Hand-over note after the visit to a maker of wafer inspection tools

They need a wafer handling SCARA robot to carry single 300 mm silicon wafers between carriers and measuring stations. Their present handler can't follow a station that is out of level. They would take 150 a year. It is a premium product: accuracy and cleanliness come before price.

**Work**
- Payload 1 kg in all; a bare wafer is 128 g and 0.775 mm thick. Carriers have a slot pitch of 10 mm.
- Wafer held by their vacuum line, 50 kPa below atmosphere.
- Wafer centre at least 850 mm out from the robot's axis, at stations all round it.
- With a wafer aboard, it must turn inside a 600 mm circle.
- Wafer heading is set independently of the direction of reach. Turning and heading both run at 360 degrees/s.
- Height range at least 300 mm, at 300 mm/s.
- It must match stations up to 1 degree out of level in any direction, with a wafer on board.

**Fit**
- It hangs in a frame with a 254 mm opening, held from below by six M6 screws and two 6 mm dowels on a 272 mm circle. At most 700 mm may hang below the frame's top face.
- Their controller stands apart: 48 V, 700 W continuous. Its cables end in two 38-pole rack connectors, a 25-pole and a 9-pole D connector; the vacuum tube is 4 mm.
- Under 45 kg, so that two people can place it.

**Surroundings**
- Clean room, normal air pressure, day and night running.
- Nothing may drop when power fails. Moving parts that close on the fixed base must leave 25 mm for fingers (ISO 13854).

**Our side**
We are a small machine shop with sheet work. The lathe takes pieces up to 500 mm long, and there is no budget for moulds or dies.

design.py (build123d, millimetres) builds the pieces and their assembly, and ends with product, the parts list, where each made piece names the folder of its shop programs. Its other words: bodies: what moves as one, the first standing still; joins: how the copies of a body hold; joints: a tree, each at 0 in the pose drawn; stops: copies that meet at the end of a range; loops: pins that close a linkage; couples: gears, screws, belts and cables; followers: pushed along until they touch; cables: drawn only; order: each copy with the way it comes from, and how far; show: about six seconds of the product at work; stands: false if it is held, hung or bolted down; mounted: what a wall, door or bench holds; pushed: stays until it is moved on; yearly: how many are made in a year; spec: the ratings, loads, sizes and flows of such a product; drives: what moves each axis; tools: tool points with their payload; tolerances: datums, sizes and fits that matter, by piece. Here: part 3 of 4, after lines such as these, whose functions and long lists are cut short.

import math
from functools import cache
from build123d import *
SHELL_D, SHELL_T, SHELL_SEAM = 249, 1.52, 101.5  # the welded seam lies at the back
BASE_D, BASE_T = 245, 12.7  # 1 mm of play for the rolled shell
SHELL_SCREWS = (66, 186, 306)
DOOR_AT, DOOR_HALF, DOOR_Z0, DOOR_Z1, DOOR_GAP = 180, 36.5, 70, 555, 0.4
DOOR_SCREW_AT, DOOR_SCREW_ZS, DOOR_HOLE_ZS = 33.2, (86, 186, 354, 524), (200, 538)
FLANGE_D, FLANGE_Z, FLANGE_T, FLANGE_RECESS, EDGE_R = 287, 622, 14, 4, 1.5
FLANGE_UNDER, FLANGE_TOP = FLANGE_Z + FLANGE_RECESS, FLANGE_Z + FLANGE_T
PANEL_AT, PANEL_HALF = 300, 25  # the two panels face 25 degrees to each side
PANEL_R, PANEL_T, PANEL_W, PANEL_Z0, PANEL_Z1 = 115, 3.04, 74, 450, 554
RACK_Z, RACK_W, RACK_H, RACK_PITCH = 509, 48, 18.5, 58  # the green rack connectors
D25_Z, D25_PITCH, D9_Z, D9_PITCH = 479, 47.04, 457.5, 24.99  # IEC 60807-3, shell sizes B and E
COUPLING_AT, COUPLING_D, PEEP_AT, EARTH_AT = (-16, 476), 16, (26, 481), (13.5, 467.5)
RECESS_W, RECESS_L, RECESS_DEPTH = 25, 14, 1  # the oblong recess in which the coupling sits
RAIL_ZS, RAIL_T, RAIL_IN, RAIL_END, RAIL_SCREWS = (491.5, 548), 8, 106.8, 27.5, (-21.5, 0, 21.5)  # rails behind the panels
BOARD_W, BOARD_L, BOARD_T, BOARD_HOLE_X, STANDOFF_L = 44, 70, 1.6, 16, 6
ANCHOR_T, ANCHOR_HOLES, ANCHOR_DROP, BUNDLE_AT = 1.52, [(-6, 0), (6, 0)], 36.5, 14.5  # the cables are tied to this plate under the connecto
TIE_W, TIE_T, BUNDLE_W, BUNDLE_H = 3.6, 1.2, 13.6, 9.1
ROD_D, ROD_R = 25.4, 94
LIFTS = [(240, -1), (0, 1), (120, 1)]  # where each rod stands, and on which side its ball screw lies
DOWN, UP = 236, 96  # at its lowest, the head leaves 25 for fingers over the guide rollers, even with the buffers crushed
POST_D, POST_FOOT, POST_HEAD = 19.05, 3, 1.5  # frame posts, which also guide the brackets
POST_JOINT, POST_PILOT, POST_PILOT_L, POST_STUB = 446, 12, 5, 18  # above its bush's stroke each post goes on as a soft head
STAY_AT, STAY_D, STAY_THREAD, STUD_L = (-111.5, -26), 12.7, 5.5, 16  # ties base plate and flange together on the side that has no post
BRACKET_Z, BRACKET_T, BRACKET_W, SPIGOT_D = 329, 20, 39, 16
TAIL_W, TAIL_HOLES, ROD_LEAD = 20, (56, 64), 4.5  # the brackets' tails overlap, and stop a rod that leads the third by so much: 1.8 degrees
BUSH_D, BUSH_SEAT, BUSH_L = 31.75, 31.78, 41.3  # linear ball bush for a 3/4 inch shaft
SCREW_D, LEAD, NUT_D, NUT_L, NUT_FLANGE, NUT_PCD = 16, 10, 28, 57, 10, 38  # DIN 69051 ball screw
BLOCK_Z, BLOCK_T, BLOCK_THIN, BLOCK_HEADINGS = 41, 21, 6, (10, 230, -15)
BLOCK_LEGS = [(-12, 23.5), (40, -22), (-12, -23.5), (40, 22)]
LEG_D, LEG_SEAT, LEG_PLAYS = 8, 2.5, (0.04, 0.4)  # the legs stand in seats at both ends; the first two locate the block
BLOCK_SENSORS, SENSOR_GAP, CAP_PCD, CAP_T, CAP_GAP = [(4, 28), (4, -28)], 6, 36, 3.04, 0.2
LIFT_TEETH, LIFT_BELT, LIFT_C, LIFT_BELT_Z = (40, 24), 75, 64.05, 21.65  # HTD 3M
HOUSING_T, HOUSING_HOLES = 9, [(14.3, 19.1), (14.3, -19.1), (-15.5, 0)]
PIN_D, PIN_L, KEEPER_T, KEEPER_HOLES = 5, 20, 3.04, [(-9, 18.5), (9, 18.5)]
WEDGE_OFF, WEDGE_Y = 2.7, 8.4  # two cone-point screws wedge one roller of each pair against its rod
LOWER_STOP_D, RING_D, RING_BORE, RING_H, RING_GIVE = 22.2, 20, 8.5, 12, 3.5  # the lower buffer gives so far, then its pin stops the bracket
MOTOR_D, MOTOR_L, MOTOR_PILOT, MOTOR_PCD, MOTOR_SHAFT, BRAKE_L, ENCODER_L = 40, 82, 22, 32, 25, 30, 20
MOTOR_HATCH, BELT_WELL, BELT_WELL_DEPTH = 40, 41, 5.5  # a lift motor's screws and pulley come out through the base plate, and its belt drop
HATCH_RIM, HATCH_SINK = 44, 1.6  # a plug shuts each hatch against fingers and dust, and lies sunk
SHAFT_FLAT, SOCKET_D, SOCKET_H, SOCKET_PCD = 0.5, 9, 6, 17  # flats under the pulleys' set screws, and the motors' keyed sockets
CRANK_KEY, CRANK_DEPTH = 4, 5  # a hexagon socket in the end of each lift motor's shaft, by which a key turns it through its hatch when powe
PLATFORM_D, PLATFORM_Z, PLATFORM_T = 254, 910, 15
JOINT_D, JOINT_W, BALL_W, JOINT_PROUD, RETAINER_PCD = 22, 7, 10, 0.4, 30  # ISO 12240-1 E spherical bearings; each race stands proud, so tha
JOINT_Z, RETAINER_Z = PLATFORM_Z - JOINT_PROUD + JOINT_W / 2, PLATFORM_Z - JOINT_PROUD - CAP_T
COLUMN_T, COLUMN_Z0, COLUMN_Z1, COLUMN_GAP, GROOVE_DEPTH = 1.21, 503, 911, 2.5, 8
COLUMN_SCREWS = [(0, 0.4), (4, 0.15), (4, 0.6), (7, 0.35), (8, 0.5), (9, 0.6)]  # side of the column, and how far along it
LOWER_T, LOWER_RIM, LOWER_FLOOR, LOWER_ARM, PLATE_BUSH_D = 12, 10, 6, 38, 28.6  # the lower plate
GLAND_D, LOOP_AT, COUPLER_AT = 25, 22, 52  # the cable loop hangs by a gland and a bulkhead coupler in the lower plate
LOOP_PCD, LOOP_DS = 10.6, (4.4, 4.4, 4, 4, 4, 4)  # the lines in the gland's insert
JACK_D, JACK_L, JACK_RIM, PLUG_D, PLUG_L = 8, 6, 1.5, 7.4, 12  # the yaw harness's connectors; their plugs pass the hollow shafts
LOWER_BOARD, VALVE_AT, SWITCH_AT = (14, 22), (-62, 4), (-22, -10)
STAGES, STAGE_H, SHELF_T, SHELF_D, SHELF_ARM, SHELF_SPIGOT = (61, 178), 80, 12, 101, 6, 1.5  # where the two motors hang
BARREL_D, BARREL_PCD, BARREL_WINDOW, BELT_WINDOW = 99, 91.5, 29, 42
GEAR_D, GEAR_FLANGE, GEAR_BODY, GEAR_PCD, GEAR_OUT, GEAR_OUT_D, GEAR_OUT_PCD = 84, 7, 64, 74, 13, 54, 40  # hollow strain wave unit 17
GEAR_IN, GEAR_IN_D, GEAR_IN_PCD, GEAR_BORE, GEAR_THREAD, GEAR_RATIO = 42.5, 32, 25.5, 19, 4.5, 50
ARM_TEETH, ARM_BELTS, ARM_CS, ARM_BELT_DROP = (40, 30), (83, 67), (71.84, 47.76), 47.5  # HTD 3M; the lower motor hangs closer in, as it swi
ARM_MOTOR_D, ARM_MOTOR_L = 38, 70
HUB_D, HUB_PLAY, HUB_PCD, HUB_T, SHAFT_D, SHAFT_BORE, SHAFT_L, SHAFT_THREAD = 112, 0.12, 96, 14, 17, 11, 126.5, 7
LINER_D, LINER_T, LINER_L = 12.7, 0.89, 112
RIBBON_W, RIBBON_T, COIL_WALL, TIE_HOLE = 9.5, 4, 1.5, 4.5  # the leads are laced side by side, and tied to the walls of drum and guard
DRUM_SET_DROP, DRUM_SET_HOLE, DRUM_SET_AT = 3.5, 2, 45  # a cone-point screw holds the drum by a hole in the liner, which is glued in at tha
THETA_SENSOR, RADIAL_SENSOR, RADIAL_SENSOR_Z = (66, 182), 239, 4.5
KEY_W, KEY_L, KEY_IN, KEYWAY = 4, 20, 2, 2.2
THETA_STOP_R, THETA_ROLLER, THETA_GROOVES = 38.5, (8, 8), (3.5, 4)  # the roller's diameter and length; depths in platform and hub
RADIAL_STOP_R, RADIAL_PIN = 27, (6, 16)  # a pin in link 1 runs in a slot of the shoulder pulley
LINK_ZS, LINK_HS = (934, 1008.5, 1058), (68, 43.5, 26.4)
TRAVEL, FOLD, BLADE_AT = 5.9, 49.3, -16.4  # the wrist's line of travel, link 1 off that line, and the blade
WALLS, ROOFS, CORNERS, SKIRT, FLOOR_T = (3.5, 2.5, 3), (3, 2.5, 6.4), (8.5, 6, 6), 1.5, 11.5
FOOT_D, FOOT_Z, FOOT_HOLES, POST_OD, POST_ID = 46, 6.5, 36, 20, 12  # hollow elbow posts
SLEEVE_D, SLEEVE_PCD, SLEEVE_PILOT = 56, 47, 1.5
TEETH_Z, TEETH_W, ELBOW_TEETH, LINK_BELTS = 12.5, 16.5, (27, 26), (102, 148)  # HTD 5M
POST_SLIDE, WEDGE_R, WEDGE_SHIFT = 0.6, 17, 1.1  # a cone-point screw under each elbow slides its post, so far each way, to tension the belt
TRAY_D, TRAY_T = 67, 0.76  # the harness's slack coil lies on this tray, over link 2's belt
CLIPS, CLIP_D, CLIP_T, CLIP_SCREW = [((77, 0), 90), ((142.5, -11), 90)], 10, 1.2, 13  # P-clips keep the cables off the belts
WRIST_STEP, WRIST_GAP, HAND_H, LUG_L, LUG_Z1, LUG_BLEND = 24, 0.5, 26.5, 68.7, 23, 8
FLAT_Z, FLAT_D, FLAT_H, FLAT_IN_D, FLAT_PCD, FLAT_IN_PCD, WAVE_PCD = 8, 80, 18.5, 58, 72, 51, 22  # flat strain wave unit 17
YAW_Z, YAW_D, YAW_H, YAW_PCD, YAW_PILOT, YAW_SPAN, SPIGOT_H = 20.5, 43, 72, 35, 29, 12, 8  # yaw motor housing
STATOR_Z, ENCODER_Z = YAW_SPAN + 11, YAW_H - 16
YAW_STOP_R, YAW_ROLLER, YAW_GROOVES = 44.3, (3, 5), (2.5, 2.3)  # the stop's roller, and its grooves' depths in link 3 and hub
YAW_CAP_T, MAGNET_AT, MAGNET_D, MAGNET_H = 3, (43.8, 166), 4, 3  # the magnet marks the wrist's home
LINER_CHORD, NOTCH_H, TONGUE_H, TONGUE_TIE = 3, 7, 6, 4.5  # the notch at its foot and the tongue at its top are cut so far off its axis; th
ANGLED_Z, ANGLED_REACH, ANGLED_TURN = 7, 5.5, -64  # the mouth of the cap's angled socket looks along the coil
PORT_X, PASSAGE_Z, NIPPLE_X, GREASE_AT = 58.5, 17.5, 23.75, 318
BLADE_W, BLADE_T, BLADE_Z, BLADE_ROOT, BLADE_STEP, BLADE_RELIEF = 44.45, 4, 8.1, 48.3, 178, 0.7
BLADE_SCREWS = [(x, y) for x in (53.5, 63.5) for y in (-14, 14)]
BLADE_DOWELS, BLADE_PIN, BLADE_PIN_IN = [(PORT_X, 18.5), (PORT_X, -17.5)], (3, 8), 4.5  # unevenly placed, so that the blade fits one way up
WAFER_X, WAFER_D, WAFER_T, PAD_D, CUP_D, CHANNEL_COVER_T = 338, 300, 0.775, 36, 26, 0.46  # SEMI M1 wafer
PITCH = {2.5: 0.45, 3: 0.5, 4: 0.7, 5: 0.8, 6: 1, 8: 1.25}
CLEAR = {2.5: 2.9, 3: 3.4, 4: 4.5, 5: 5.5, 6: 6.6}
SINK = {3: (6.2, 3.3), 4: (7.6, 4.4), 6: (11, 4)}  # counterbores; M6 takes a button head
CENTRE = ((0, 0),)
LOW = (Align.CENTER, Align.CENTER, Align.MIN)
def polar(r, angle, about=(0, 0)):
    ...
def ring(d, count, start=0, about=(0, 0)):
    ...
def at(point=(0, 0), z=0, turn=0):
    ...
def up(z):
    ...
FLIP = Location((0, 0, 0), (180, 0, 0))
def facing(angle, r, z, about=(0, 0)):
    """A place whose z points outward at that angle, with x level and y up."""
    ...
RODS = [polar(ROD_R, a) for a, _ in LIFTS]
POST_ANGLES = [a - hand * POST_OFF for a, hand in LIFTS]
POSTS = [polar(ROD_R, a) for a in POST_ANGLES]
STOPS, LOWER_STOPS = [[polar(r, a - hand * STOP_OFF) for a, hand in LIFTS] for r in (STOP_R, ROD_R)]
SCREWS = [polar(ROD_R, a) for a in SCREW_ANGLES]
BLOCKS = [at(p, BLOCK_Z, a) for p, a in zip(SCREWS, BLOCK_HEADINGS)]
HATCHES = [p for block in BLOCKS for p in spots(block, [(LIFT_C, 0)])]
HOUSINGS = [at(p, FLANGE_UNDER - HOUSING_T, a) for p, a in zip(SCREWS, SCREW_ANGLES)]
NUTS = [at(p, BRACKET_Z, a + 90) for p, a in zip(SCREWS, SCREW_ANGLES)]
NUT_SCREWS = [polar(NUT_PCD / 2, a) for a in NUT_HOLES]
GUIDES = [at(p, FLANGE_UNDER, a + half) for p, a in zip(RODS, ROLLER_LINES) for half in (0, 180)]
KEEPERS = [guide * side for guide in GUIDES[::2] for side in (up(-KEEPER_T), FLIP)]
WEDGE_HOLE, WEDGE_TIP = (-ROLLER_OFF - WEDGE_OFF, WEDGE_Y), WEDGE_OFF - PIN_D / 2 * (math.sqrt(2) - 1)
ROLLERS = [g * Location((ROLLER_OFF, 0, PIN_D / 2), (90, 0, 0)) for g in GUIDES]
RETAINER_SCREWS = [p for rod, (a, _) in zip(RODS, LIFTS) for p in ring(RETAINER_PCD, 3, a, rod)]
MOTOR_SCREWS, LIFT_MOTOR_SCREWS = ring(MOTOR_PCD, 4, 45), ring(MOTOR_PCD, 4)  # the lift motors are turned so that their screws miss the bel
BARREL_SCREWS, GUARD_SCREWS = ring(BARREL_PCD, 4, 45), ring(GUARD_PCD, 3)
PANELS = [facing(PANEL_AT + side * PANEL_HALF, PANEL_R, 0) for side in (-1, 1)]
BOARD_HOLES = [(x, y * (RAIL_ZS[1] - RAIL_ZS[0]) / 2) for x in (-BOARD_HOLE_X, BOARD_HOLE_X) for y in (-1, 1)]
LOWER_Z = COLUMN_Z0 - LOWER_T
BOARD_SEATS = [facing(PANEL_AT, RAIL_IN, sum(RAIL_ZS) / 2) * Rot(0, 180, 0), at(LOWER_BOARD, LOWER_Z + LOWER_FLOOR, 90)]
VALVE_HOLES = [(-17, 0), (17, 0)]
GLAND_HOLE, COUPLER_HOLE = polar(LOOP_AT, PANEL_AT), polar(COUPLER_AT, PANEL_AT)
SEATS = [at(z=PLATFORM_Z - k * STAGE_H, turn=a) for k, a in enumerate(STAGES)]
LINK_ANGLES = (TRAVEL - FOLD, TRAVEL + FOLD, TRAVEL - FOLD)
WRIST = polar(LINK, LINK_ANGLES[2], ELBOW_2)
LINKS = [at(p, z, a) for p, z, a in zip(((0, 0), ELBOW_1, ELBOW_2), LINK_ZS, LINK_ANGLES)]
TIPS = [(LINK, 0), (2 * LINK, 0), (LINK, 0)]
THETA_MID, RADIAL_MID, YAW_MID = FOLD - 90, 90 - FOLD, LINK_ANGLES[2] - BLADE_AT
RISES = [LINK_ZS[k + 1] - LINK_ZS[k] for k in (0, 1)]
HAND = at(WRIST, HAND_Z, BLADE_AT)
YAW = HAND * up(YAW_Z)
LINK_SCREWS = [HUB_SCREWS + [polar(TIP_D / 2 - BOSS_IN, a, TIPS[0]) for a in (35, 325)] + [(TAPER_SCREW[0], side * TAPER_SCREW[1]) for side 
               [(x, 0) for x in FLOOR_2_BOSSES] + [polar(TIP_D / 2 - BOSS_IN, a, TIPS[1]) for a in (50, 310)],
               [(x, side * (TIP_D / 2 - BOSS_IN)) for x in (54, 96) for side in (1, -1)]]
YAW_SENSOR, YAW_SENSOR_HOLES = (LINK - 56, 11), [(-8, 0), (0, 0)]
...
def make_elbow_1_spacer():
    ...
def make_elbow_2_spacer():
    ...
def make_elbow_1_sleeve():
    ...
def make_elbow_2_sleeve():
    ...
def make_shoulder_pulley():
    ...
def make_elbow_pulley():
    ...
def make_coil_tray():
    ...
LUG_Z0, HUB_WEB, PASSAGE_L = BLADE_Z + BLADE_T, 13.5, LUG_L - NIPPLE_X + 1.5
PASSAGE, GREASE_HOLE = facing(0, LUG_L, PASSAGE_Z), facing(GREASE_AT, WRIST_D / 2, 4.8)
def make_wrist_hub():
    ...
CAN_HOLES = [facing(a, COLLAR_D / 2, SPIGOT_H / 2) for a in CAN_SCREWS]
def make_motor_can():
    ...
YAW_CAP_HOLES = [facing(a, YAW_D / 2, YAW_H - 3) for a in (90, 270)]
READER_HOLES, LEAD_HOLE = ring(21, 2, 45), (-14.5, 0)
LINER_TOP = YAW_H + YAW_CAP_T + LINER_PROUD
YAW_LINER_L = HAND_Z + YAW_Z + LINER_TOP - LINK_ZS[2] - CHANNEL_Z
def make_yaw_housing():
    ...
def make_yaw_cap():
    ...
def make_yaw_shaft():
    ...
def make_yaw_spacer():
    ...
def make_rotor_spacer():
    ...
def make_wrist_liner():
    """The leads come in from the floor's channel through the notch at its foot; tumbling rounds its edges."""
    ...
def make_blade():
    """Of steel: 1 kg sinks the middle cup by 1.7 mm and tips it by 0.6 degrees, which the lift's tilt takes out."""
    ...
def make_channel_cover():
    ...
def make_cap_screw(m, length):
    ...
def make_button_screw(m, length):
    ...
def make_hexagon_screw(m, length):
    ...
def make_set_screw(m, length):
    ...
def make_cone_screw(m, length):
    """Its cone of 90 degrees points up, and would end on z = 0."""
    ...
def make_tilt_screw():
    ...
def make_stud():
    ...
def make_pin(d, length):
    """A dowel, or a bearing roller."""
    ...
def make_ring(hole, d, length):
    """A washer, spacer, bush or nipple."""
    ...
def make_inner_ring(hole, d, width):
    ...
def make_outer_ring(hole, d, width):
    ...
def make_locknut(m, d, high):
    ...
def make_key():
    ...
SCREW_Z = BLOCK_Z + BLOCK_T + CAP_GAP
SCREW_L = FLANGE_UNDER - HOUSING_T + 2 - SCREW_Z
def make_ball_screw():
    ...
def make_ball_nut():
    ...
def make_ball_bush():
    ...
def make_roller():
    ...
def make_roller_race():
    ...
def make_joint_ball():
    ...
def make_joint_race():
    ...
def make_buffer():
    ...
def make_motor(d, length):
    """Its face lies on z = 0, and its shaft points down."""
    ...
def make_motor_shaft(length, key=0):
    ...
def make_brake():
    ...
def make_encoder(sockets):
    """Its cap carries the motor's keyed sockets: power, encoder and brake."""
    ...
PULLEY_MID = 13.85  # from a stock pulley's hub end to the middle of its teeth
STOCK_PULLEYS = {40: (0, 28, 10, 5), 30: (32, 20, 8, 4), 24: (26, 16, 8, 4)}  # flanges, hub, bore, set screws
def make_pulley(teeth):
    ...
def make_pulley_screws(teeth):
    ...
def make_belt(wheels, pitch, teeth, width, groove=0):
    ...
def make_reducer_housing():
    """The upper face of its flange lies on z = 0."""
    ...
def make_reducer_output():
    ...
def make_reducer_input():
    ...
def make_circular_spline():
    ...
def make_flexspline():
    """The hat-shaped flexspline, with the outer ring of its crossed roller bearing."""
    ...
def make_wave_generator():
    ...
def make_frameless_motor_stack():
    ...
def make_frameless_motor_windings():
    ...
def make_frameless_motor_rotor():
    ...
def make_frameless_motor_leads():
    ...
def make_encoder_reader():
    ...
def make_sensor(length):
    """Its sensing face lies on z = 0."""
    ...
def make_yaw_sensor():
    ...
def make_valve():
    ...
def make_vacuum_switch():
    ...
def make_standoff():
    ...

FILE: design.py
def make_rack_connector():
    with BuildPart() as plug:
        raised(oblong(67, 24.5, 3), 1.2)
        raised(oblong(RACK_W, RACK_H, 1.2, z=-10.5), 15)
        bore(7, 0, 5)
        with Locations((0, 0, 3)), GridLocations(7, RACK_H, 6, 2):  # keying notches
            Box(3.5, 1.6, 2, align=LOW, mode=Mode.SUBTRACT)
        bore(CLEAR[3], 0, 1.2, [(x, 0) for x, _ in RACK_SCREWS])
        bore(3, 0, 1.2, [(x, y) for x, _ in RACK_SCREWS for y in (-8, 8)])
    return plug.part


def make_d_shell(pitch):
    with BuildPart() as shell:
        raised(oblong(pitch + 6, 12.5, 1), 1)
        raised(d_shape(pitch, 0.1, z=-5), 10.5)
        cut(d_shape(pitch, -0.4, z=-5), 10.5)
        bore(3.1, 0, 1, [(-pitch / 2, 0), (pitch / 2, 0)])
    return shell.part


def make_d_insert(pitch, poles):
    with BuildPart() as insert:
        raised(d_shape(pitch, -0.4, z=-9), 14)
        bore(1.2, 2, 5, [((k - (poles - 1) / 2) * 1.385, 1.42 * (-1) ** k) for k in range(poles)])
    return insert.part


def make_jack_post():
    return turned([(0, -4), (3, -4, 0.3), (3, 0), (5.2, 0), (5.2, 3.5, 0.4), (2.4, 3.5), (2.4, 0.8), (0, 0.8)])


def make_hatch_plug():
    """Its rim bears on z = 0; the rubber skirt is larger than the hole that it grips."""
    skirt = MOTOR_HATCH + 0.6
    return turned([(0, -1.3), (MOTOR_HATCH + 3, -1.3), (MOTOR_HATCH + 3, 0), (skirt, 0), (skirt, 8, 1), (skirt - 6, 8), (skirt - 6, 1.5), (0, 1.5)])


def make_coupling():
    return turned([(4, -15), (10, -15, 0.5), (10, -6), (COUPLING_D, -6, 0.5), (COUPLING_D, 0), (24, 0), (24, 1.5, 0.3), (20, 1.5), (20, 4.8, 0.6), (11, 4.8, 0.6), (11, -3), (4, -4)])


@cache
def make_nut(m, across, high):
    with BuildPart() as nut:
        with BuildSketch():
            RegularPolygon(across / 2, 6, major_radius=False)
        extrude(amount=high)
        bore(m, 0, high)
    return nut.part


def make_gland():
    """Its shoulder lies on z = 0, and its thread points up; the dome nut squeezes a rubber insert round each line."""
    with BuildPart() as gland:
        disc(GLAND_D, 0, 8)
        with Locations(up(-19)):
            add(make_nut(GLAND_D, 29, 19))
        revolve(section([(0, -25), (GLAND_D + 2, -25, -4), (GLAND_D + 2, 0), (0, 0)]), Axis.Z)
        bore(18, -15, 8)
        for d, p in zip(LOOP_DS, ring(LOOP_PCD, len(LOOP_DS))):
            bore(d, -25, 0, [p])
    return gland.part


@cache
def make_harness_socket():
    return turned([(0, -JACK_L), (JACK_D, -JACK_L, 0.3), (JACK_D, 0), (JACK_D + 2, 0), (JACK_D + 2, JACK_RIM, 0.3), (0, JACK_RIM)])


ANGLED_MOUTH = facing(0, ANGLED_REACH, ANGLED_Z)


def make_angled_socket():
    """Its head swivels on the threaded stem, and is locked once it points the right way."""
    top = ANGLED_Z + JACK_D / 2 + 0.5
    with BuildPart() as jack:
        revolve(section([(0, -JACK_L), (JACK_D, -JACK_L, 0.3), (JACK_D, 0), (JACK_D + 2, 0), (JACK_D + 2, top, 0.3), (0, top)]), Axis.Z)
        with Locations(ANGLED_MOUTH):
            disc(JACK_D, -ANGLED_REACH, 0)
    return jack.part


@cache
def make_harness_plug():
    """With the collet that grips its cable."""
    return turned([(0, 0), (PLUG_D, 0, 0.3), (PLUG_D, PLUG_L - 4), (PLUG_D - 1.4, PLUG_L), (0, PLUG_L)])


@cache
def make_cable_tie(w, h, r):
    """Drawn tight round a bundle of that outline, with its head at +y."""
    with BuildPart() as tie:
        raised(oblong(w + 2 * TIE_T, h + 2 * TIE_T, r + TIE_T), TIE_W)
        raised(oblong(6.4, 4.6, 0.5, h / 2 + 2.3), TIE_W)
        cut(oblong(w, h, r), TIE_W)
    return tie.part


def make_liner_tie():
    """Drawn tight round the wrist liner's tongue and the two leads, with its head at -x."""
    back = LINER_CHORD - RIBBON_T / 2
    with BuildSketch() as bundle:
        Circle(LINER_D / 2)
        split(bisect_by=Plane.YZ.offset(back))
    with BuildPart() as tie:
        raised(grown(bundle.sketch, TIE_T), TIE_W)
        raised(Pos(back - 2.3, 0) * oblong(4.6, 6.4, 0.5), TIE_W)
        cut(bundle.sketch, TIE_W)
    return tie.part


@cache
def make_cable_clip():
    """The cables run along y, and the screw stands at +x."""
    r = CLIP_D / 2 + CLIP_T
    with BuildPart() as clip:
        with BuildSketch(Plane.XZ):
            Rectangle(CLIP_SCREW + 5, 2 * CLIP_T, align=(Align.MIN, Align.MIN))
            with Locations((0, r)):
                Circle(r)
                Circle(CLIP_D / 2, mode=Mode.SUBTRACT)
        extrude(amount=5, both=True)
        bore(4.4, 0, 2 * CLIP_T, [(CLIP_SCREW, 0)])
    return clip.part


def make_magnet():
    return turned([(0, 0), (MAGNET_D, 0, 0.2), (MAGNET_D, MAGNET_H, 0.2), (0, MAGNET_H)])


def make_o_ring():
    with BuildPart() as seal:
        Torus(2.5, 0.5)
    return seal.part


def make_wafer():
    with BuildPart() as wafer:
        disc(WAFER_D, 0, WAFER_T)
    return wafer.part


# ================================================================ assembly
def each(places, points, z=0, turn=Location()):
    """Every point of every place, at height z on it."""
    return [place * Pos(*p, z) * turn for place in places for p in points]


def copies(piece, places):
    return [place * piece for place in places]


HERE = [Location()]
LIFT_MOTORS = each(BLOCKS, [(LIFT_C, 0)], BLOCK_THIN, Rot(0, 0, 45))
LIFT_PULLEY_Z = LIFT_BELT_Z + PULLEY_MID - BLOCK_Z
SCREW_PULLEYS = each(BLOCKS, CENTRE, LIFT_PULLEY_Z, FLIP)
LIFT_SHAFTS = each(BLOCKS, [(LIFT_C, 0)], BLOCK_THIN, Rot(0, 0, mesh(LIFT_WHEELS, 3)))
MOTOR_PULLEYS = each(LIFT_SHAFTS, CENTRE, LIFT_PULLEY_Z - BLOCK_THIN, FLIP)
BRACKETS = [at(z=BRACKET_Z + BRACKET_T / 2, turn=a) * Rot(90 - 90 * hand, 0, 0) for a, hand in LIFTS]
FIXED_BEARINGS = [at(p, SCREW_Z - z) for p in SCREWS for z in (8, 16)]
LIFT_SENSORS = [b * Pos(*BLOCK_SENSORS[hand < 0], BRACKET_Z - DOWN - SENSOR_GAP - BLOCK_Z) for b, (_, hand) in zip(BLOCKS, LIFTS)]
RAILS = [at(z=z, turn=PANEL_AT) for z in RAIL_ZS]
ANCHOR = facing(PANEL_AT, RAIL_IN, RAIL_ZS[0]) * Rot(0, 180, 0)
GLAND, COUPLER = at(GLAND_HOLE, LOWER_Z, PANEL_AT), at(COUPLER_HOLE, LOWER_Z + LOWER_FLOOR)
WRIST_SOCKET, WRIST_AXIS = YAW * at(LEAD_HOLE, YAW_H + YAW_CAP_T, ANGLED_TURN), YAW * at(turn=YAW_MID)
PLUGS = [COUPLER * up(-JACK_L) * FLIP, COUPLER * up(JACK_RIM), WRIST_SOCKET * ANGLED_MOUTH]
ARM_MOTORS = [stage * Pos(x, 0, -BARREL_H - SHELF_ARM) * FLIP for stage, x in zip(SEATS, ARM_CS)]
ARM_PULLEYS = [stage * at((x, 0), -ARM_BELT_DROP - PULLEY_MID, mesh(wheels, 3)) for stage, x, wheels in zip(SEATS, ARM_CS, ARM_WHEELS)]
ARM_SHAFTS = each(ARM_PULLEYS, CENTRE, ARM_BELT_DROP + PULLEY_MID - BARREL_H - SHELF_ARM, FLIP)
ARM_SENSORS = [at(polar(*THETA_SENSOR), LINK_ZS[0] - 4), SEATS[0] * up(-BARREL_H) * BARREL_SENSOR * up(29.3 - BARREL_D / 2) * FLIP]
SENSOR_NUTS = [b * Pos(*BLOCK_SENSORS[hand < 0], BLOCK_T) for b, (_, hand) in zip(BLOCKS, LIFTS)] + [at(polar(*THETA_SENSOR), PLATFORM_Z) * FLIP, SEATS[0] * up(-BARREL_H) * BARREL_SENSOR]
HUB, SHAFT = at(z=HUB_Z, turn=LINK_ANGLES[0]), at(z=SHAFT_Z, turn=RADIAL_TURN)
DRUM_TURN, GUARD_TURN = RADIAL_TURN + DRUM_SET_AT + 180, STAGES[1] + 180  # the guard's window looks away from the motor
LINER, DRUM, GUARD = at(z=LINER_Z, turn=RADIAL_TURN + DRUM_SET_AT), at(z=DRUM_Z, turn=DRUM_TURN), at(z=GUARD_Z, turn=GUARD_TURN)
COIL_TIES, TIE_SPAN = [DRUM * DRUM_TIE, GUARD * GUARD_TIE], RIBBON_T + COIL_WALL + 0.1
ELBOWS = [LINKS[k] * Pos(*TIPS[k]) for k in (0, 1)]
ELBOW_BEARINGS = [ELBOWS[k] * up(z) for k in (0, 1) for z in (TEETH_Z, RISES[k] + SLEEVE_PILOT - 7)]
CLIP_SEATS = [link * at(p, FLOOR_T, turn) for link, (p, turn) in zip(LINKS, CLIPS)]
FLAT, FLAT_HAND = LINKS[2] * Pos(*TIPS[2], FLAT_Z), at(WRIST, LINK_ZS[2] + FLAT_Z, BLADE_AT)

if __name__ == "__main__":
    assembly = Compound(children=[
        at() * make_base_plate(),  # Base plate-1
        at(z=FLANGE_Z) * make_flange(),  # Flange-1
        at() * make_shell(),  # Shell-1
        at(turn=DOOR_AT) * make_door(),  # Door-1
        *copies(make_door_strip(), [at(turn=DOOR_AT + side * DOOR_HALF) for side in (-1, 1)]),  # Door strip
        *copies(make_button_screw(2.5, 5), [facing(DOOR_AT + side * DOOR_SCREW_AT, SHELL_D / 2, z) for side in (-1, 1) for z in DOOR_SCREW_ZS]),  # Door screw
        *copies(make_button_screw(3, 8), [facing(a, SHELL_D / 2, BASE_T / 2) for a in SHELL_SCREWS]),  # Shell screw
        *copies(make_post(), each(HERE, POSTS, POST_Z)),  # Post
        *copies(make_post_head(), [at(p, POST_JOINT, a) for p, a in zip(POSTS, POST_ANGLES)]),  # Post head
        at(STAY_AT, BASE_T) * make_stay(),  # Stay-1
        at(STAY_AT, FLANGE_UNDER + STAY_THREAD) * make_stud(),  # Stay stud, thread lock-1
        *copies(make_button_screw(6, 16), each(HERE, POSTS, SINK[6][1], FLIP) + each(HERE, POSTS, FLANGE_TOP - SINK[6][1]) + each(HERE, [STAY_AT], SINK[6][1], FLIP)),  # Post screw
        *copies(make_lower_stop_rod(), each(HERE, LOWER_STOPS, BASE_T)),  # Lower stop rod
        *copies(make_upper_stop_rod(), each(HERE, STOPS, UPPER_STOP_Z)),  # Upper stop rod
        *copies(make_cap_screw(4, 12), each(HERE, LOWER_STOPS, BASE_T - 4.6, FLIP) + each(HERE, STOPS, FLANGE_TOP - 5.4)),  # Stop rod screw
        *copies(make_buffer(), each(HERE, STOPS, UPPER_STOP_Z, FLIP)),  # Buffer
        *copies(make_ring(RING_BORE, RING_D, RING_H), each(HERE, LOWER_STOPS, LOWER_STOP_Z)),  # Lower buffer
        *copies(make_drive_block(), BLOCKS),  # Drive block
        *copies(make_block_spacer(), each(BLOCKS, BLOCK_LEGS, BASE_T - LEG_SEAT - BLOCK_Z)),  # Block spacer
        *copies(make_cap_screw(4, 60), each(BLOCKS, BLOCK_LEGS[::2], BLOCK_T)),  # Long block screw
        *copies(make_cap_screw(4, 45), each(BLOCKS, BLOCK_LEGS[1::2], BLOCK_THIN)),  # Short block screw
        *copies(make_inner_ring(12, 28, 8), FIXED_BEARINGS),  # Fixed bearing inner ring
        *copies(make_outer_ring(12, 28, 8), FIXED_BEARINGS),  # Fixed bearing outer ring
        *copies(make_bearing_cap(), each(BLOCKS, CENTRE, BLOCK_T + CAP_GAP)),  # Bearing cap
        *copies(make_button_screw(3, 10), each(BLOCKS, ring(CAP_PCD, 4, 45), BLOCK_T + CAP_GAP + CAP_T)),  # Bearing cap screw
        *copies(make_ball_screw(), each(BLOCKS, CENTRE, SCREW_Z - BLOCK_Z)),  # Ball screw
        *copies(make_ball_nut(), NUTS),  # Ball nut
        *copies(make_ring(12.05, 17, 6), each(HERE, SCREWS, SCREW_Z - 22)),  # Screw spacer
        *copies(make_locknut(12, 22, 4), each(HERE, SCREWS, SCREW_Z - 22, FLIP)),  # Screw locknut, thread lock
        *copies(make_pulley(LIFT_TEETH[0]), SCREW_PULLEYS),  # Screw pulley
        *copies(make_pulley_screws(LIFT_TEETH[0]), SCREW_PULLEYS),  # Screw pulley set screws
        *copies(make_motor(MOTOR_D, MOTOR_L), LIFT_MOTORS),  # Lift motor
        *copies(make_motor_shaft(MOTOR_L, CRANK_KEY), LIFT_SHAFTS),  # Lift motor shaft
        *copies(make_brake(), each(LIFT_MOTORS, CENTRE, MOTOR_L)),  # Lift motor brake
        *copies(make_encoder(3), each(LIFT_MOTORS, CENTRE, MOTOR_L + BRAKE_L)),  # Lift motor encoder
        *copies(make_cap_screw(3, 12), each(LIFT_MOTORS, MOTOR_SCREWS, -BLOCK_THIN, FLIP)),  # Lift motor screw
        *copies(make_hatch_plug(), [at(p, HATCH_SINK) for p in HATCHES]),  # Hatch plug
        *copies(make_pulley(LIFT_TEETH[1]), MOTOR_PULLEYS),  # Lift motor pulley
        *copies(make_pulley_screws(LIFT_TEETH[1]), MOTOR_PULLEYS),  # Lift motor pulley set screws
        *copies(make_belt(LIFT_WHEELS, 3, LIFT_BELT, 9), each(BLOCKS, CENTRE, LIFT_BELT_Z - BLOCK_Z)),  # Lift belt
        *copies(make_sensor(45), LIFT_SENSORS),  # Lift home sensor
        *copies(make_nut_bracket(), BRACKETS[:2]),  # Nut bracket
        BRACKETS[2] * make_rear_nut_bracket(),  # Rear nut bracket-1
        *copies(make_tilt_screw(), each(HERE, [polar(ROD_R, a + TAIL_HOLES[1]) for a, _ in LIFTS[1:]], BRACKET_Z + TAIL_T)),  # Tilt stop screw, thread lock
        *copies(make_button_screw(5, 20), each(NUTS, NUT_SCREWS, -NUT_FLANGE, FLIP)),  # Nut screw
        *copies(make_ball_bush(), each(HERE, POSTS, BRACKET_Z + BRACKET_T - BUSH_L)),  # Linear ball bush
        *copies(make_rod_foot(), each(HERE, RODS, FOOT_START)),  # Rod foot
        *copies(make_lift_rod(), each(HERE, RODS, ROD_Z)),  # Lift rod
        *copies(make_rod_foot_washer(), each(HERE, RODS, BRACKET_Z - FOOT_WASHER_T)),  # Rod foot washer
        *copies(make_ring(6.4, 18, 1.6), each(HERE, RODS, JOINT_Z + BALL_W / 2)),  # Rod head washer
        *copies(make_cap_screw(6, 110), each(HERE, RODS, BRACKET_Z - FOOT_WASHER_T, FLIP)),  # Rod foot screw
        *copies(make_button_screw(6, 12), each(HERE, RODS, JOINT_Z + BALL_W / 2 + 1.6)),  # Rod screw, thread lock
        *copies(make_top_housing(), HOUSINGS),  # Top housing
        *copies(make_inner_ring(10, 22, 6), each(HERE, SCREWS, SCREW_Z + SCREW_L)),  # Floating bearing inner ring
        *copies(make_outer_ring(10, 22, 6), each(HERE, SCREWS, SCREW_Z + SCREW_L)),  # Floating bearing outer ring
        *copies(make_cap_screw(4, 12), each(HOUSINGS, HOUSING_HOLES, HOUSING_T + 4.6)),  # Top housing screw
        *copies(make_roller(), ROLLERS),  # Guide roller
        *copies(make_roller_race(), ROLLERS),  # Guide roller race
        *copies(make_pin(PIN_D, PIN_L), each(ROLLERS, CENTRE, -PIN_L / 2)),  # Roller pin
        *copies(make_roller_keeper(), KEEPERS),  # Roller keeper
        *copies(make_button_screw(3, 8), each(GUIDES, KEEPER_HOLES, -KEEPER_T, FLIP)),  # Keeper screw
        *copies(make_cone_screw(3, 6), each(GUIDES[::2], [(WEDGE_HOLE[0], side * WEDGE_Y) for side in (1, -1)], WEDGE_TIP)),  # Roller preload screw, thread lock
        *copies(make_connector_rail(), RAILS),  # Connector rail
        *copies(make_set_screw(5, 10), [r * h * up(POST_D / 2 + 10 - RAIL_END) for r in RAILS for h in RAIL_SET_HOLES]),  # Rail set screw
        PANELS[0] * up(-PANEL_T) * make_power_panel(),  # Power panel-1
        PANELS[1] * up(-PANEL_T) * make_vacuum_panel(),  # Vacuum panel-1
        *copies(make_button_screw(2.5, 6), each(PANELS[:1], PANEL_SCREWS[0]) + each(PANELS[1:], PANEL_SCREWS[1])),  # Panel screw
        *copies(make_rack_connector(), each(PANELS, [(0, RACK_Z)])),  # Rack connector
        *copies(make_button_screw(3, 5), each(PANELS, RACK_SCREWS, 1.2)),  # Connector screw
        PANELS[0] * Pos(0, D25_Z) * make_d_shell(D25_PITCH),  # Signal connector shell-1
        PANELS[0] * Pos(0, D25_Z) * make_d_insert(D25_PITCH, 25),  # Signal connector insert-1
        PANELS[0] * Pos(0, D9_Z) * make_d_shell(D9_PITCH),  # Service connector shell-1
        PANELS[0] * Pos(0, D9_Z) * make_d_insert(D9_PITCH, 9),  # Service connector insert-1
        *copies(make_jack_post(), each(PANELS[:1], JACK_POSTS, 1)),  # Jack post
        PANELS[1] * Pos(*EARTH_AT) * make_button_screw(3, 5),  # Earth screw-1
        PANELS[1] * Pos(*COUPLING_AT, -RECESS_DEPTH) * make_coupling(),  # Vacuum coupling-1
        PANELS[1] * Pos(*COUPLING_AT, -PANEL_T - 2.5) * make_nut(COUPLING_D, 19, 2.5),  # Coupling nut-1
        ANCHOR * make_cable_anchor(),  # Cable anchor-1
        *copies(make_button_screw(3, 6), each([ANCHOR], ANCHOR_HOLES, ANCHOR_T)),  # Anchor screw
        *copies(make_cable_tie(BUNDLE_W, BUNDLE_H + ANCHOR_T, 0.5), each([ANCHOR], [(side * BUNDLE_AT, TIE_W / 2 - ANCHOR_DROP) for side in (-1, 1)], (BUNDLE_H + ANCHOR_T) / 2, Rot(90, 0, 0))),  # Anchor tie
        *copies(make_standoff(), each(BOARD_SEATS, BOARD_HOLES)),  # Standoff
        *copies(make_distribution_board(), each(BOARD_SEATS, CENTRE, STANDOFF_L)),  # Distribution board
        *copies(make_button_screw(3, 6), each(BOARD_SEATS, BOARD_HOLES, STANDOFF_L + BOARD_T)),  # Board screw
        at(z=LOWER_Z) * make_lower_plate(),  # Lower plate-1
        *copies(make_ring(ROD_D + 0.08, PLATE_BUSH_D, LOWER_T), each(HERE, RODS[:2], LOWER_Z)),  # Plate bush
        *copies(make_set_screw(5, 6), [up(LOWER_Z) * h * up(6 - (LOWER_ARM - ROD_D) / 2) for h in LOWER_SET_HOLES]),  # Plate set screw, thread lock
        GLAND * make_gland(),  # Loop gland-1
        COUPLER * make_harness_socket(),  # Harness socket-1
        WRIST_SOCKET * make_angled_socket(),  # Angled socket-1
        *copies(make_harness_plug(), PLUGS),  # Harness plug
        at(VALVE_AT, LOWER_Z + LOWER_FLOOR) * make_valve(),  # Vacuum valve-1
        at(SWITCH_AT, LOWER_Z + LOWER_FLOOR) * make_vacuum_switch(),  # Vacuum switch-1
        *copies(make_cap_screw(3, 10), each([at(VALVE_AT)], VALVE_HOLES, LOWER_Z + LOWER_FLOOR + 5) + each([at(SWITCH_AT)], SWITCH_HOLES, LOWER_Z + LOWER_FLOOR + 5)),  # Valve screw
        at(z=COLUMN_Z0) * make_column_cover(),  # Column cover-1

        *copies(make_button_screw(2.5, 6), [up(COLUMN_Z0) * column_screw(*s) for s in COLUMN_SCREWS]),  # Column screw
        at(z=PLATFORM_Z) * make_platform(),  # Platform-1
        *copies(make_joint_ball(), each(HERE, RODS, JOINT_Z)),  # Spherical bearing ball
        *copies(make_joint_race(), each(HERE, RODS, JOINT_Z)),  # Spherical bearing race
        *copies(make_joint_retainer(), [at(p, RETAINER_Z, a) for p, (a, _) in zip(RODS, LIFTS)]),  # Joint retainer
        *copies(make_button_screw(3, 10), each(HERE, RETAINER_SCREWS, RETAINER_Z, FLIP)),  # Retainer screw
        *copies(make_rod_cap(), each(HERE, RODS, PLATFORM_Z + PLATFORM_T)),  # Rod cap
        *copies(make_reducer_housing(), SEATS),  # Reducer housing
        *copies(make_reducer_output(), [HUB * up(-GEAR_OUT), SHAFT * up(-GEAR_OUT)]),  # Reducer output
        *copies(make_reducer_input(), SEATS),  # Reducer input shaft
        *copies(make_cap_screw(3, 14), each(SEATS, ring(GEAR_PCD, 12), -GEAR_FLANGE, FLIP)),  # Reducer screw
        *copies(make_input_pulley(), each(SEATS, CENTRE, -GEAR_IN - INPUT_FACE)),  # Input pulley
        *copies(make_cap_screw(3, 14), each(SEATS, ring(GEAR_IN_PCD, 6), -GEAR_IN - INPUT_FACE, FLIP)),  # Input pulley screw, thread lock
        *copies(make_drive_barrel(), each(SEATS, CENTRE, -BARREL_H)),  # Drive barrel
        SEATS[0] * up(-STAGE_H) * make_drive_shelf(),  # Drive shelf-1
        SEATS[1] * up(-BARREL_H - SHELF_ARM) * make_radial_motor_plate(),  # Radial motor plate-1
        *copies(make_cap_screw(4, 80), each(SEATS[:1], BARREL_SCREWS, 7 - STAGE_H, FLIP) + each(SEATS[1:], BARREL_SCREWS, -BARREL_H - SHELF_ARM, FLIP)),  # Barrel screw
        *copies(make_motor(ARM_MOTOR_D, ARM_MOTOR_L), ARM_MOTORS),  # Arm motor
        *copies(make_motor_shaft(ARM_MOTOR_L), ARM_SHAFTS),  # Arm motor shaft
        *copies(make_encoder(2), each(ARM_MOTORS, CENTRE, ARM_MOTOR_L)),  # Arm motor encoder
        *copies(make_hexagon_screw(3, 12), each(ARM_MOTORS, MOTOR_SCREWS, -SHELF_ARM, FLIP)),  # Arm motor screw
        *copies(make_pulley(ARM_TEETH[1]), ARM_PULLEYS),  # Arm motor pulley
        *copies(make_pulley_screws(ARM_TEETH[1]), ARM_PULLEYS),  # Arm motor pulley set screws
        SEATS[0] * up(-ARM_BELT_DROP) * make_belt(ARM_WHEELS[0], 3, ARM_BELTS[0], 9),  # Theta belt-1
        SEATS[1] * up(-ARM_BELT_DROP) * make_belt(ARM_WHEELS[1], 3, ARM_BELTS[1], 9),  # Radial belt-1
        *copies(make_sensor(30), ARM_SENSORS),  # Arm home sensor
        *copies(make_nut(5, 8, 2.5), SENSOR_NUTS),  # Sensor nut
        at(polar(THETA_STOP_R, -THETA_MID / 2), PLATFORM_Z + PLATFORM_T - THETA_GROOVES[0]) * make_pin(*THETA_ROLLER),  # Theta stop roller-1
        HUB * make_shoulder_hub(),  # Shoulder hub-1
        *copies(make_cap_screw(3, 12), each([HUB], ring(GEAR_OUT_PCD, 12), HUB_T - 6)),  # Hub screw
        SHAFT * make_radial_shaft(),  # Radial shaft-1
        *copies(make_cap_screw(3, 10), each([SHAFT], ring(GEAR_OUT_PCD, 12), 6)),  # Radial shaft screw
        LINER * make_shoulder_liner(),  # Shoulder liner-1
        DRUM * make_coil_drum(),  # Coil drum-1
        LINER * LINER_HOLE * up(-DRUM_SET_HOLE / 2) * FLIP * make_cone_screw(3, 6),  # Drum set screw, thread lock-1
        GUARD * make_coil_guard(),  # Coil guard-1
        *copies(make_cap_screw(3, 12), each([GUARD], GUARD_SCREWS, SHELF_ARM)),  # Coil guard screw
        *copies(make_cable_tie(RIBBON_W, TIE_SPAN, 0.5), each(COIL_TIES, [(-TIE_W / 2, 0)], RIBBON_T - TIE_SPAN / 2, Rot(90, 90, 0))),  # Coil tie
        SHAFT * up(SHAFT_SEAT) * make_inner_ring(17, 26, 5),  # Shoulder bearing inner ring-1
        SHAFT * up(SHAFT_SEAT) * make_outer_ring(17, 26, 5),  # Shoulder bearing outer ring-1
        at(z=LINK_ZS[0], turn=RADIAL_TURN) * make_shoulder_pulley(),  # Shoulder pulley-1
        at(z=LINK_ZS[0] + PULLEY_TOP) * make_locknut(17, 28, 5),  # Shoulder locknut, thread lock-1
        *copies(make_key(), [SHAFT * facing(0, SHAFT_D / 2 - KEY_IN, SHAFT_KEY), ELBOWS[0] * facing(KEY_TURN, POST_OD / 2 - KEY_IN, POST_KEY)]),  # Key
        LINKS[0] * make_link_1_floor(),  # Link 1 floor-1
        LINKS[1] * make_link_2_floor(),  # Link 2 floor-1
        LINKS[2] * make_link_3_floor(),  # Link 3 floor-1
        LINKS[0] * make_link_1(),  # Link 1-1
        LINKS[1] * make_link_2(),  # Link 2-1
        LINKS[2] * make_link_3(),  # Link 3-1
        *copies(make_cap_screw(3, 16), [p for k in range(3) for p in each(LINKS[k:k + 1], LINK_SCREWS[k], SINK[3][1], FLIP)]),  # Link screw
        *copies(make_cap_screw(4, 12), each(LINKS[:1], ring(HUB_PCD, 8, 22.5), FLOOR_T - SINK[4][1])),  # Shoulder screw
        LINKS[0] * Pos(-THETA_SENSOR[0], 0) * FLIP * make_cap_screw(3, 6),  # Home flag screw-1
        LINKS[0] * Pos(-RADIAL_STOP_R, 0, HUB_Z + HUB_T - LINK_ZS[0]) * make_pin(*RADIAL_PIN),  # Radial stop pin-1
        ELBOWS[0] * at(turn=KEY_TURN) * make_elbow_1_post(),  # Elbow 1 post-1
        ELBOWS[1] * make_elbow_2_post(),  # Elbow 2 post-1
        *copies(make_cap_screw(3, 8), each(ELBOWS, ring(FOOT_HOLES, 6, 30), SINK[3][1], FLIP)),  # Elbow post screw
        *copies(make_cone_screw(6, 8), each(ELBOWS, [(WEDGE_R, 0)], FOOT_Z + 3 - WEDGE_SHIFT)),  # Belt tension screw, thread lock
        *copies(make_inner_ring(20, 32, 7), ELBOW_BEARINGS),  # Elbow bearing inner ring
        *copies(make_outer_ring(20, 32, 7), ELBOW_BEARINGS),  # Elbow bearing outer ring
        ELBOWS[0] * up(TEETH_Z + 7) * make_elbow_1_spacer(),  # Elbow 1 spacer-1
        ELBOWS[1] * up(TEETH_Z + 7) * make_elbow_2_spacer(),  # Elbow 2 spacer-1
        LINKS[1] * up(-RISES[0]) * make_elbow_1_sleeve(),  # Elbow 1 sleeve-1
        LINKS[2] * up(-RISES[1]) * make_elbow_2_sleeve(),  # Elbow 2 sleeve-1
        *copies(make_cap_screw(4, 14), each(LINKS[1:], ring(SLEEVE_PCD, 6), FLOOR_T - SINK[4][1])),  # Sleeve screw
        ELBOWS[0] * at(z=RISES[0], turn=KEY_TURN) * make_elbow_pulley(),  # Elbow pulley-1
        ELBOWS[0] * up(RISES[0] + PULLEY_TOP) * make_coil_tray(),  # Coil tray-1
        *copies(make_locknut(20, 32, 6), [ELBOWS[0] * up(RISES[0] + PULLEY_TOP + TRAY_T), ELBOWS[1] * up(RISES[1] + SLEEVE_PILOT)]),  # Elbow locknut, thread lock
        LINKS[0] * up(TEETH_Z + TEETH_W / 2) * make_belt(LINK_WHEELS[0], 5, LINK_BELTS[0], 15, ELBOW_ANGLES[0]),  # Link 1 belt-1
        LINKS[1] * up(TEETH_Z + TEETH_W / 2) * make_belt(LINK_WHEELS[1], 5, LINK_BELTS[1], 15, ELBOW_ANGLES[1]),  # Link 2 belt-1
        *copies(make_cable_clip(), CLIP_SEATS),  # Cable clip
        *copies(make_ring(4.3, 9, 0.8), each(CLIP_SEATS, [(CLIP_SCREW, 0)], 2 * CLIP_T)),  # Clip washer
        *copies(make_button_screw(4, 10), each(CLIP_SEATS, [(CLIP_SCREW, 0)], 2 * CLIP_T + 0.8)),  # Clip screw
        LINKS[2] * Pos(*YAW_SENSOR, FLOOR_T) * make_yaw_sensor(),  # Yaw home sensor-1
        *copies(make_button_screw(2.5, 10), each([LINKS[2] * Pos(*YAW_SENSOR)], YAW_SENSOR_HOLES, FLOOR_T + 6)),  # Yaw sensor screw
        FLAT * make_circular_spline(),  # Yaw circular spline-1
        FLAT_HAND * make_flexspline(),  # Yaw flexspline-1
        FLAT_HAND * make_wave_generator(),  # Yaw wave generator-1
        *copies(make_cap_screw(3, 10), each([FLAT], ring(FLAT_IN_PCD, 6, 30), SINK[3][1] - FLAT_Z, FLIP)),  # Circular spline screw
        *copies(make_cap_screw(3, 20), each([FLAT_HAND], ring(FLAT_PCD, 8, 22.5), 5.5, FLIP)),  # Flexspline screw
        *copies(make_cap_screw(3, 10), each([FLAT_HAND], ring(WAVE_PCD + 1, 4), 5, FLIP)),  # Wave generator screw, thread lock
        LINKS[2] * Pos(*polar(YAW_STOP_R, -YAW_MID / 2, TIPS[2]), WRIST_STEP - YAW_GROOVES[0]) * make_pin(*YAW_ROLLER),  # Yaw stop roller-1
        HAND * make_wrist_hub(),  # Wrist hub-1
        HAND * Pos(*polar(*MAGNET_AT), 0.1) * make_magnet(),  # Home magnet-1
        YAW * make_yaw_housing(),  # Yaw housing-1
        *copies(make_cap_screw(3, 12), each([HAND], ring(YAW_PCD, 4, 45), HUB_WEB, FLIP)),  # Yaw housing screw
        YAW * make_yaw_shaft(),  # Yaw shaft-1
        *copies(make_inner_ring(17, 26, 5), [YAW, YAW * up(YAW_SPAN)]),  # Yaw bearing inner ring
        *copies(make_outer_ring(17, 26, 5), [YAW, YAW * up(YAW_SPAN)]),  # Yaw bearing outer ring
        YAW * up(5) * make_yaw_spacer(),  # Yaw spacer-1
        YAW * up(YAW_SPAN + 5) * make_rotor_spacer(),  # Rotor spacer-1
        YAW * up(STATOR_Z) * make_frameless_motor_stack(),  # Yaw motor stator-1
        YAW * up(STATOR_Z) * make_frameless_motor_windings(),  # Yaw motor windings-1
        YAW * up(STATOR_Z) * make_frameless_motor_leads(),  # Yaw motor leads-1
        YAW * up(STATOR_Z) * make_frameless_motor_rotor(),  # Yaw motor rotor-1
        YAW * up(ENCODER_Z) * make_ring(17, 25, 6),  # Yaw encoder ring-1
        YAW * up(YAW_H - 9.2) * make_encoder_reader(),  # Yaw encoder reader-1
        YAW * up(YAW_H) * make_yaw_cap(),  # Yaw cap-1
        *copies(make_button_screw(2.5, 6), [YAW * hole for hole in YAW_CAP_HOLES]),  # Yaw cap screw
        *copies(make_cap_screw(2.5, 12), each([YAW], READER_HOLES, YAW_H + YAW_CAP_T)),  # Reader screw
        WRIST_AXIS * up(LINER_TOP - YAW_LINER_L) * make_wrist_liner(),  # Wrist liner-1
        WRIST_AXIS * up(LINER_TOP - TONGUE_TIE) * make_liner_tie(),  # Liner tie-1
        HAND * up(HAND_H) * make_motor_can(),  # Motor can-1
        *copies(make_set_screw(3, 4), [HAND * up(HAND_H) * h * up(-0.03) for h in CAN_HOLES]),  # Can set screw
        HAND * Pos(NIPPLE_X, 0, HAND_H + SPIGOT_H - 6) * make_ring(1.7, 2.5, 14),  # Vacuum nipple-1
        HAND * PASSAGE * make_set_screw(5, 5),  # Passage plug, thread lock-1
        HAND * Pos(PORT_X, 0, LUG_Z0 + 0.4) * make_o_ring(),  # Blade O-ring-1
        *copies(make_pin(*BLADE_PIN), each([HAND], BLADE_DOWELS, LUG_Z0 + BLADE_PIN_IN - BLADE_PIN[1])),  # Blade dowel
        HAND * up(BLADE_Z) * make_blade(),  # Blade-1
        HAND * up(BLADE_Z + 0.04) * make_channel_cover(),  # Channel cover-1
        *copies(make_button_screw(3, 10), each([HAND], BLADE_SCREWS, BLADE_Z, FLIP)),  # Blade screw
        HAND * Pos(WAFER_X, 0, LUG_Z0) * make_wafer(),  # Wafer-1
    ])


# ================================================================ product
DARK, BRIGHT = "#3a3a38 anodised aluminium", "aluminium"
ALU, SHEET_ALU, STAINLESS, SHEET_STEEL, SHAFTING = "aluminium 6061-T6", "aluminium 5052-H32", "stainless steel 303", "stainless steel 304", "hardened shaft steel"
BLADE_STEEL = "stainless steel 420"
MADE = [(ALU, DARK, ["Base plate", "Flange", "Platform", "Link 1", "Link 2", "Link 3", "Link 1 floor", "Link 2 floor", "Link 3 floor", "Wrist hub", "Motor can",
                     "Elbow 1 sleeve", "Elbow 2 sleeve", "Shoulder hub", "Connector rail", "Lower plate", "Top housing", "Drive block", "Nut bracket", "Rear nut bracket", "Upper stop rod", "Lower stop rod"]),
        (ALU, BRIGHT, ["Drive barrel", "Drive shelf", "Input pulley", "Shoulder pulley", "Elbow pulley", "Yaw housing", "Yaw cap", "Rod foot", "Block spacer", "Radial motor plate", "Coil drum", "Coil guard"]),
        (SHEET_ALU, DARK, ["Shell", "Door", "Door strip", "Column cover", "Power panel", "Vacuum panel"]),
        (STAINLESS, "stainless steel", ["Rod cap", "Radial shaft", "Elbow 1 post", "Elbow 2 post", "Yaw shaft", "Elbow 1 spacer", "Elbow 2 spacer", "Yaw spacer", "Rotor spacer", "Rod foot washer"]),
        (STAINLESS, "blackened steel", ["Post head"]),
        (SHEET_STEEL, "stainless steel", ["Bearing cap", "Joint retainer", "Roller keeper", "Shoulder liner", "Wrist liner", "Cable anchor", "Coil tray", "Channel cover"]),
        (BLADE_STEEL, "blackened steel", ["Blade"]),
        (SHAFTING, "chrome", ["Lift rod", "Stay"]),
        (SHAFTING, "blackened steel", ["Post"]),
        ("FR4", "green", ["Distribution board"])]
STANDARD = {"Door screw": "ISO7380 M2.5x5", "Shell screw": "ISO7380 M3x8", "Post screw": "ISO7380 M6x16", "Stop rod screw": "ISO4762 M4x12", "Long block screw": "ISO4762 M4x60",
            "Short block screw": "ISO4762 M4x45", "Bearing cap screw": "ISO7380 M3x10", "Lift motor screw": "ISO4762 M3x12", "Nut screw": "ISO7380 M5x20", "Rod screw, thread lock": "ISO7380 M6x12",
            "Top housing screw": "ISO4762 M4x12", "Roller pin": "ISO2338 5x20", "Keeper screw": "ISO7380 M3x8", "Rail set screw": "ISO4026 M5x10", "Panel screw": "ISO7380 M2.5x6",
            "Connector screw": "ISO7380 M3x5", "Earth screw": "ISO7380 M3x5", "Board screw": "ISO7380 M3x6", "Plate set screw, thread lock": "ISO4026 M5x6", "Valve screw": "ISO4762 M3x10", "Column screw": "ISO7380 M2.5x6",
            "Retainer screw": "ISO7380 M3x10", "Reducer screw": "ISO4762 M3x14", "Input pulley screw, thread lock": "ISO4762 M3x14", "Barrel screw": "ISO4762 M4x80", "Hub screw": "ISO4762 M3x12",
            "Radial shaft screw": "ISO4762 M3x10", "Link screw": "ISO4762 M3x16", "Shoulder screw": "ISO4762 M4x12", "Home flag screw": "ISO4762 M3x6", "Elbow post screw": "ISO4762 M3x8",
            "Sleeve screw": "ISO4762 M4x14", "Radial stop pin": "ISO2338 6x16", "Yaw sensor screw": "ISO7380 M2.5x10", "Circular spline screw": "ISO4762 M3x10",
            "Flexspline screw": "ISO4762 M3x20", "Wave generator screw, thread lock": "ISO4762 M3x10", "Yaw housing screw": "ISO4762 M3x12", "Yaw cap screw": "ISO7380 M2.5x6",
            "Reader screw": "ISO4762 M2.5x12", "Can set screw": "ISO4026 M3x4", "Passage plug, thread lock": "ISO4026 M5x5", "Blade screw": "ISO7380 M3x10", "Blade O-ring": "ORING 4x1",
            "Sensor nut": "ISO4035 M5x0.5", "Rod foot screw": "ISO4762 M6x110", "Arm motor screw": "ISO4017 M3x12", "Blade dowel": "ISO2338 3x8", "Clip washer": "ISO7089 M4",
            "Clip screw": "ISO7380 M4x10", "Anchor screw": "ISO7380 M3x6", "Home magnet": "MAGNET 4x3", "Stay stud, thread lock": "ROD M6x16", "Coil guard screw": "ISO4762 M3x12",
            **{f"{name} bearing {side} ring": f"BEARING {size}" for name, size in (("Floating", 6900), ("Shoulder", 6803), ("Yaw", 6803)) for side in ("inner", "outer")}}
BALL_SCREW, SUPPORT = "ball screw 16 x 10, rolled, with preloaded flanged nut, ends machined to drawing", "angular contact ball bearing 7001, 12 x 28 x 8"
LIFT_SERVO = "brushless DC servo motor 48 V 150 W 0.48 N m 3000 rpm, with keyed sockets, multi-turn absolute encoder, 24 V power-off brake 0.8 N m, and a 4 mm hexagon socket in the shaft's end"
ARM_SERVO = "brushless DC servo motor 48 V 100 W 0.32 N m, 0.1 N m/A, 3000 rpm rated and 4500 at most, with keyed sockets and multi-turn absolute encoder"
REDUCER = "hollow-shaft strain wave reducer with crossed roller bearing, size 17, 50 to 1, 16 N m, 19 mm bore"
FLAT_REDUCER = "strain wave reducer, flat unit 17 with crossed roller bearing, 50 to 1, 11 N m"
YAW_MOTOR = "frameless torque motor 40 x 24, bore 17, 48 V, 0.3 N m, 0.11 N m/A"
TRACK_ROLLER = "track roller with a gothic arch groove for a 1 inch shaft, ball bearing 5 x 20 x 10"
SPHERICAL = "spherical plain bearing GE12 C, 12 x 22 x 10, PTFE-lined, race swaged to a preload, no clearance"
ELBOW_BEARING = "angular contact ball bearing 71804, 20 x 32 x 7, matched pair, back to back, medium preload"
HARNESS = "keyed push-pull circular connector, 9 poles, 4 A, with a straight or a swivelling angled socket for an M8 x 0.5 hole"
SIGNAL_PLUG, SERVICE_PLUG = "D-sub connector, 25 sockets, panel", "D-sub connector, 9 sockets, panel"


def thread(d, z0, z1, points=CENTRE, male=False, pitch=None):
    return [{"male": male, "d": d, "pitch": pitch or PITCH[d], "from": [*p, z0], "to": [*p, z1]} for p in points]


def bought(name, grams, material="steel", finish=None, threads=(), **more):
    return {"bought": name, "grams": grams, "material": material, "finish": finish or material, **({"threads": threads} if threads else {}), **more}


def stock_pulley(name, teeth, grams):
    _, hub, hole, m = STOCK_PULLEYS[teeth]
    sold = f"timing pulley HTD 3M, {teeth} teeth, 9 wide, bore {hole}, with two set screws, patch-locked"

    def radial(male, inner):
        return [{"male": male, "d": m, "pitch": PITCH[m], "from": [*way, 3.75], "to": [*[v * inner / hub for v in way], 3.75]} for way in ((hub / 2, 0), (0, hub / 2))]

    return {name: bought(sold, grams, "aluminium", threads=radial(False, hole)),
            f"{name} set screws": bought(sold, round(teeth ** 3 / 30000, 1), finish="blackened steel", threads=radial(True, hole - 2 * SHAFT_FLAT))}


def belt(pitch, teeth, width, grams):
    return bought(f"timing belt HTD {pitch}M, {pitch * teeth} long, {width} wide, polyurethane with steel cords", grams, "polyurethane rubber", "black rubber", flexible=True)


PIECES = {
    **{name: {"folder": name.lower().replace(" ", "_"), "material": material, "finish": finish} for material, finish, names in MADE for name in names},
    **{name: {"bought": size} for name, size in STANDARD.items()},
    **{name: {"bought": STANDARD[name], "finish": "stainless steel"} for name in ("Panel screw", "Connector screw", "Earth screw")},
    "Buffer": bought("polyurethane buffer 12 x 8, 90 Shore A, M4 stud", 2, "polyurethane rubber", "black rubber", thread(4, 0, -10, male=True)),
    "Lower buffer": bought("polyurethane spring ISO 10069-1, 20 x 8.5 x 12, 95 Shore A", 3.7, "polyurethane rubber", "black rubber"),
    "Tilt stop screw, thread lock": bought("shoulder screw 8 x 16, M6, ISO 7379, 12.9", 13.5, threads=thread(6, -2.6, -11, male=True)),
    **{name: bought("set screw with cone point ISO 4027 M3 x 6", 0.2, finish="blackened steel", threads=thread(3, -1.5, -6.3, male=True))
       for name in ("Roller preload screw, thread lock", "Drum set screw, thread lock")},
    "Belt tension screw, thread lock": bought("set screw with cone point ISO 4027 M6 x 8", 1, finish="blackened steel", threads=thread(6, -3, -8.7, male=True)),
    "Theta stop roller": bought("bearing roller DIN 5402, 8 x 8", 3.1), "Yaw stop roller": bought("bearing roller DIN 5402, 3 x 5", 0.3),
    "Elbow bearing inner ring": bought(ELBOW_BEARING, 7), "Elbow bearing outer ring": bought(ELBOW_BEARING, 11),
    "Fixed bearing inner ring": bought(SUPPORT, 7), "Fixed bearing outer ring": bought(SUPPORT, 14),
    "Ball screw": bought(BALL_SCREW, 900, threads=thread(12, -20, -26.5, male=True, pitch=1)), "Ball nut": bought(BALL_SCREW, 240),
    "Screw spacer": bought("bearing spacer 12 x 17 x 6", 5),
    "Screw locknut, thread lock": bought("shaft locknut KM1, M12 x 1", 7, threads=thread(12, 0, 4, pitch=1)),
    **stock_pulley("Screw pulley", LIFT_TEETH[0], 45), **stock_pulley("Lift motor pulley", LIFT_TEETH[1], 14), **stock_pulley("Arm motor pulley", ARM_TEETH[1], 24),
    "Lift motor": bought(LIFT_SERVO, 420, finish="blackened steel", threads=thread(3, 0, 7, MOTOR_SCREWS)), "Lift motor shaft": bought(LIFT_SERVO, 120),
    "Lift motor brake": bought(LIFT_SERVO, 170), "Lift motor encoder": bought(LIFT_SERVO, 25, "plastic", "black plastic"),
    "Arm motor": bought(ARM_SERVO, 350, finish="blackened steel", threads=thread(3, 0, 7, MOTOR_SCREWS)), "Arm motor shaft": bought(ARM_SERVO, 95),
    "Arm motor encoder": bought(ARM_SERVO, 25, "plastic", "black plastic"),
    "Lift belt": belt(3, LIFT_BELT, 9, 6), "Theta belt": belt(3, ARM_BELTS[0], 9, 6), "Radial belt": belt(3, ARM_BELTS[1], 9, 5),
    "Link 1 belt": belt(5, LINK_BELTS[0], 15, 30), "Link 2 belt": belt(5, LINK_BELTS[1], 15, 44),
    "Lift home sensor": bought("reflective optical proximity sensor M5 x 45, 10 mm, 24 V NPN", 5, "stainless steel", threads=thread(5, 0, -45, male=True, pitch=0.5)),
    "Arm home sensor": bought("inductive proximity sensor M5 x 30, 1.5 mm, 24 V NPN", 4, "stainless steel", threads=thread(5, 0, -30, male=True, pitch=0.5)),
    "Yaw home sensor": bought("Hall proximity sensor, flat 28 x 8 x 6, 3 mT, 24 V NPN", 3, "plastic", "black plastic"),
    "Linear ball bush": bought("precision linear ball bush for a 3/4 inch shaft, 31.75 x 41.3, matched to its shaft without play", 95),
    "Hatch plug": bought("blanking plug for a 40 mm hole, EPDM, 70 Shore A", 7, "EPDM rubber", "black rubber"),
    "Rod head washer": bought("large washer ISO 7093 M6", 3),
    "Guide roller": bought(TRACK_ROLLER, 14, finish="stainless steel"), "Guide roller race": bought(TRACK_ROLLER, 4, finish="stainless steel"),
    "Rack connector": bought("rack and panel connector, 38 poles, 8.5 A", 22, "plastic", "#1fb89a plastic"),
    "Signal connector shell": bought(SIGNAL_PLUG, 6, finish="zinc steel"), "Signal connector insert": bought(SIGNAL_PLUG, 6, "plastic", "#77725a plastic"),
    "Service connector shell": bought(SERVICE_PLUG, 3, finish="#5a5c72 zinc steel"), "Service connector insert": bought(SERVICE_PLUG, 2, "plastic", "#3c4058 plastic"),
    "Jack post": bought("D-sub jack post, M3 stud", 0.7, finish="zinc steel", threads=thread(3, 0, -4, male=True)),
    "Vacuum coupling": bought("bulkhead quick coupling M16 x 1 for 4 mm tube", 18, "brass", "chrome", thread(COUPLING_D, 0, -6, male=True, pitch=1)),
    "Coupling nut": bought("panel nut M16 x 1", 2.4, "brass", "chrome", thread(COUPLING_D, 0, 2.5, pitch=1)),
    "Standoff": bought("hexagon standoff M3 x 6, male and female", 1.4, "brass", threads=thread(3, 0, -6, male=True) + thread(3, STANDOFF_L, 1)),
    "Plate bush": bought("wrapped PTFE-lined bush for a 1 inch shaft, 28.6 x 12", 12, "bronze"),
    "Vacuum valve": bought("3/2 solenoid valve for vacuum, normally open, 24 V 1.5 W, push-in ports for 4 and 3.2 mm tube", 35, "plastic", "black plastic"),
    "Vacuum switch": bought("in-line vacuum switch 0 to -100 kPa, 24 V NPN, for 3.2 mm tube", 12, "plastic", "grey plastic"),
    "Spherical bearing ball": bought(SPHERICAL, 9), "Spherical bearing race": bought(SPHERICAL, 8),
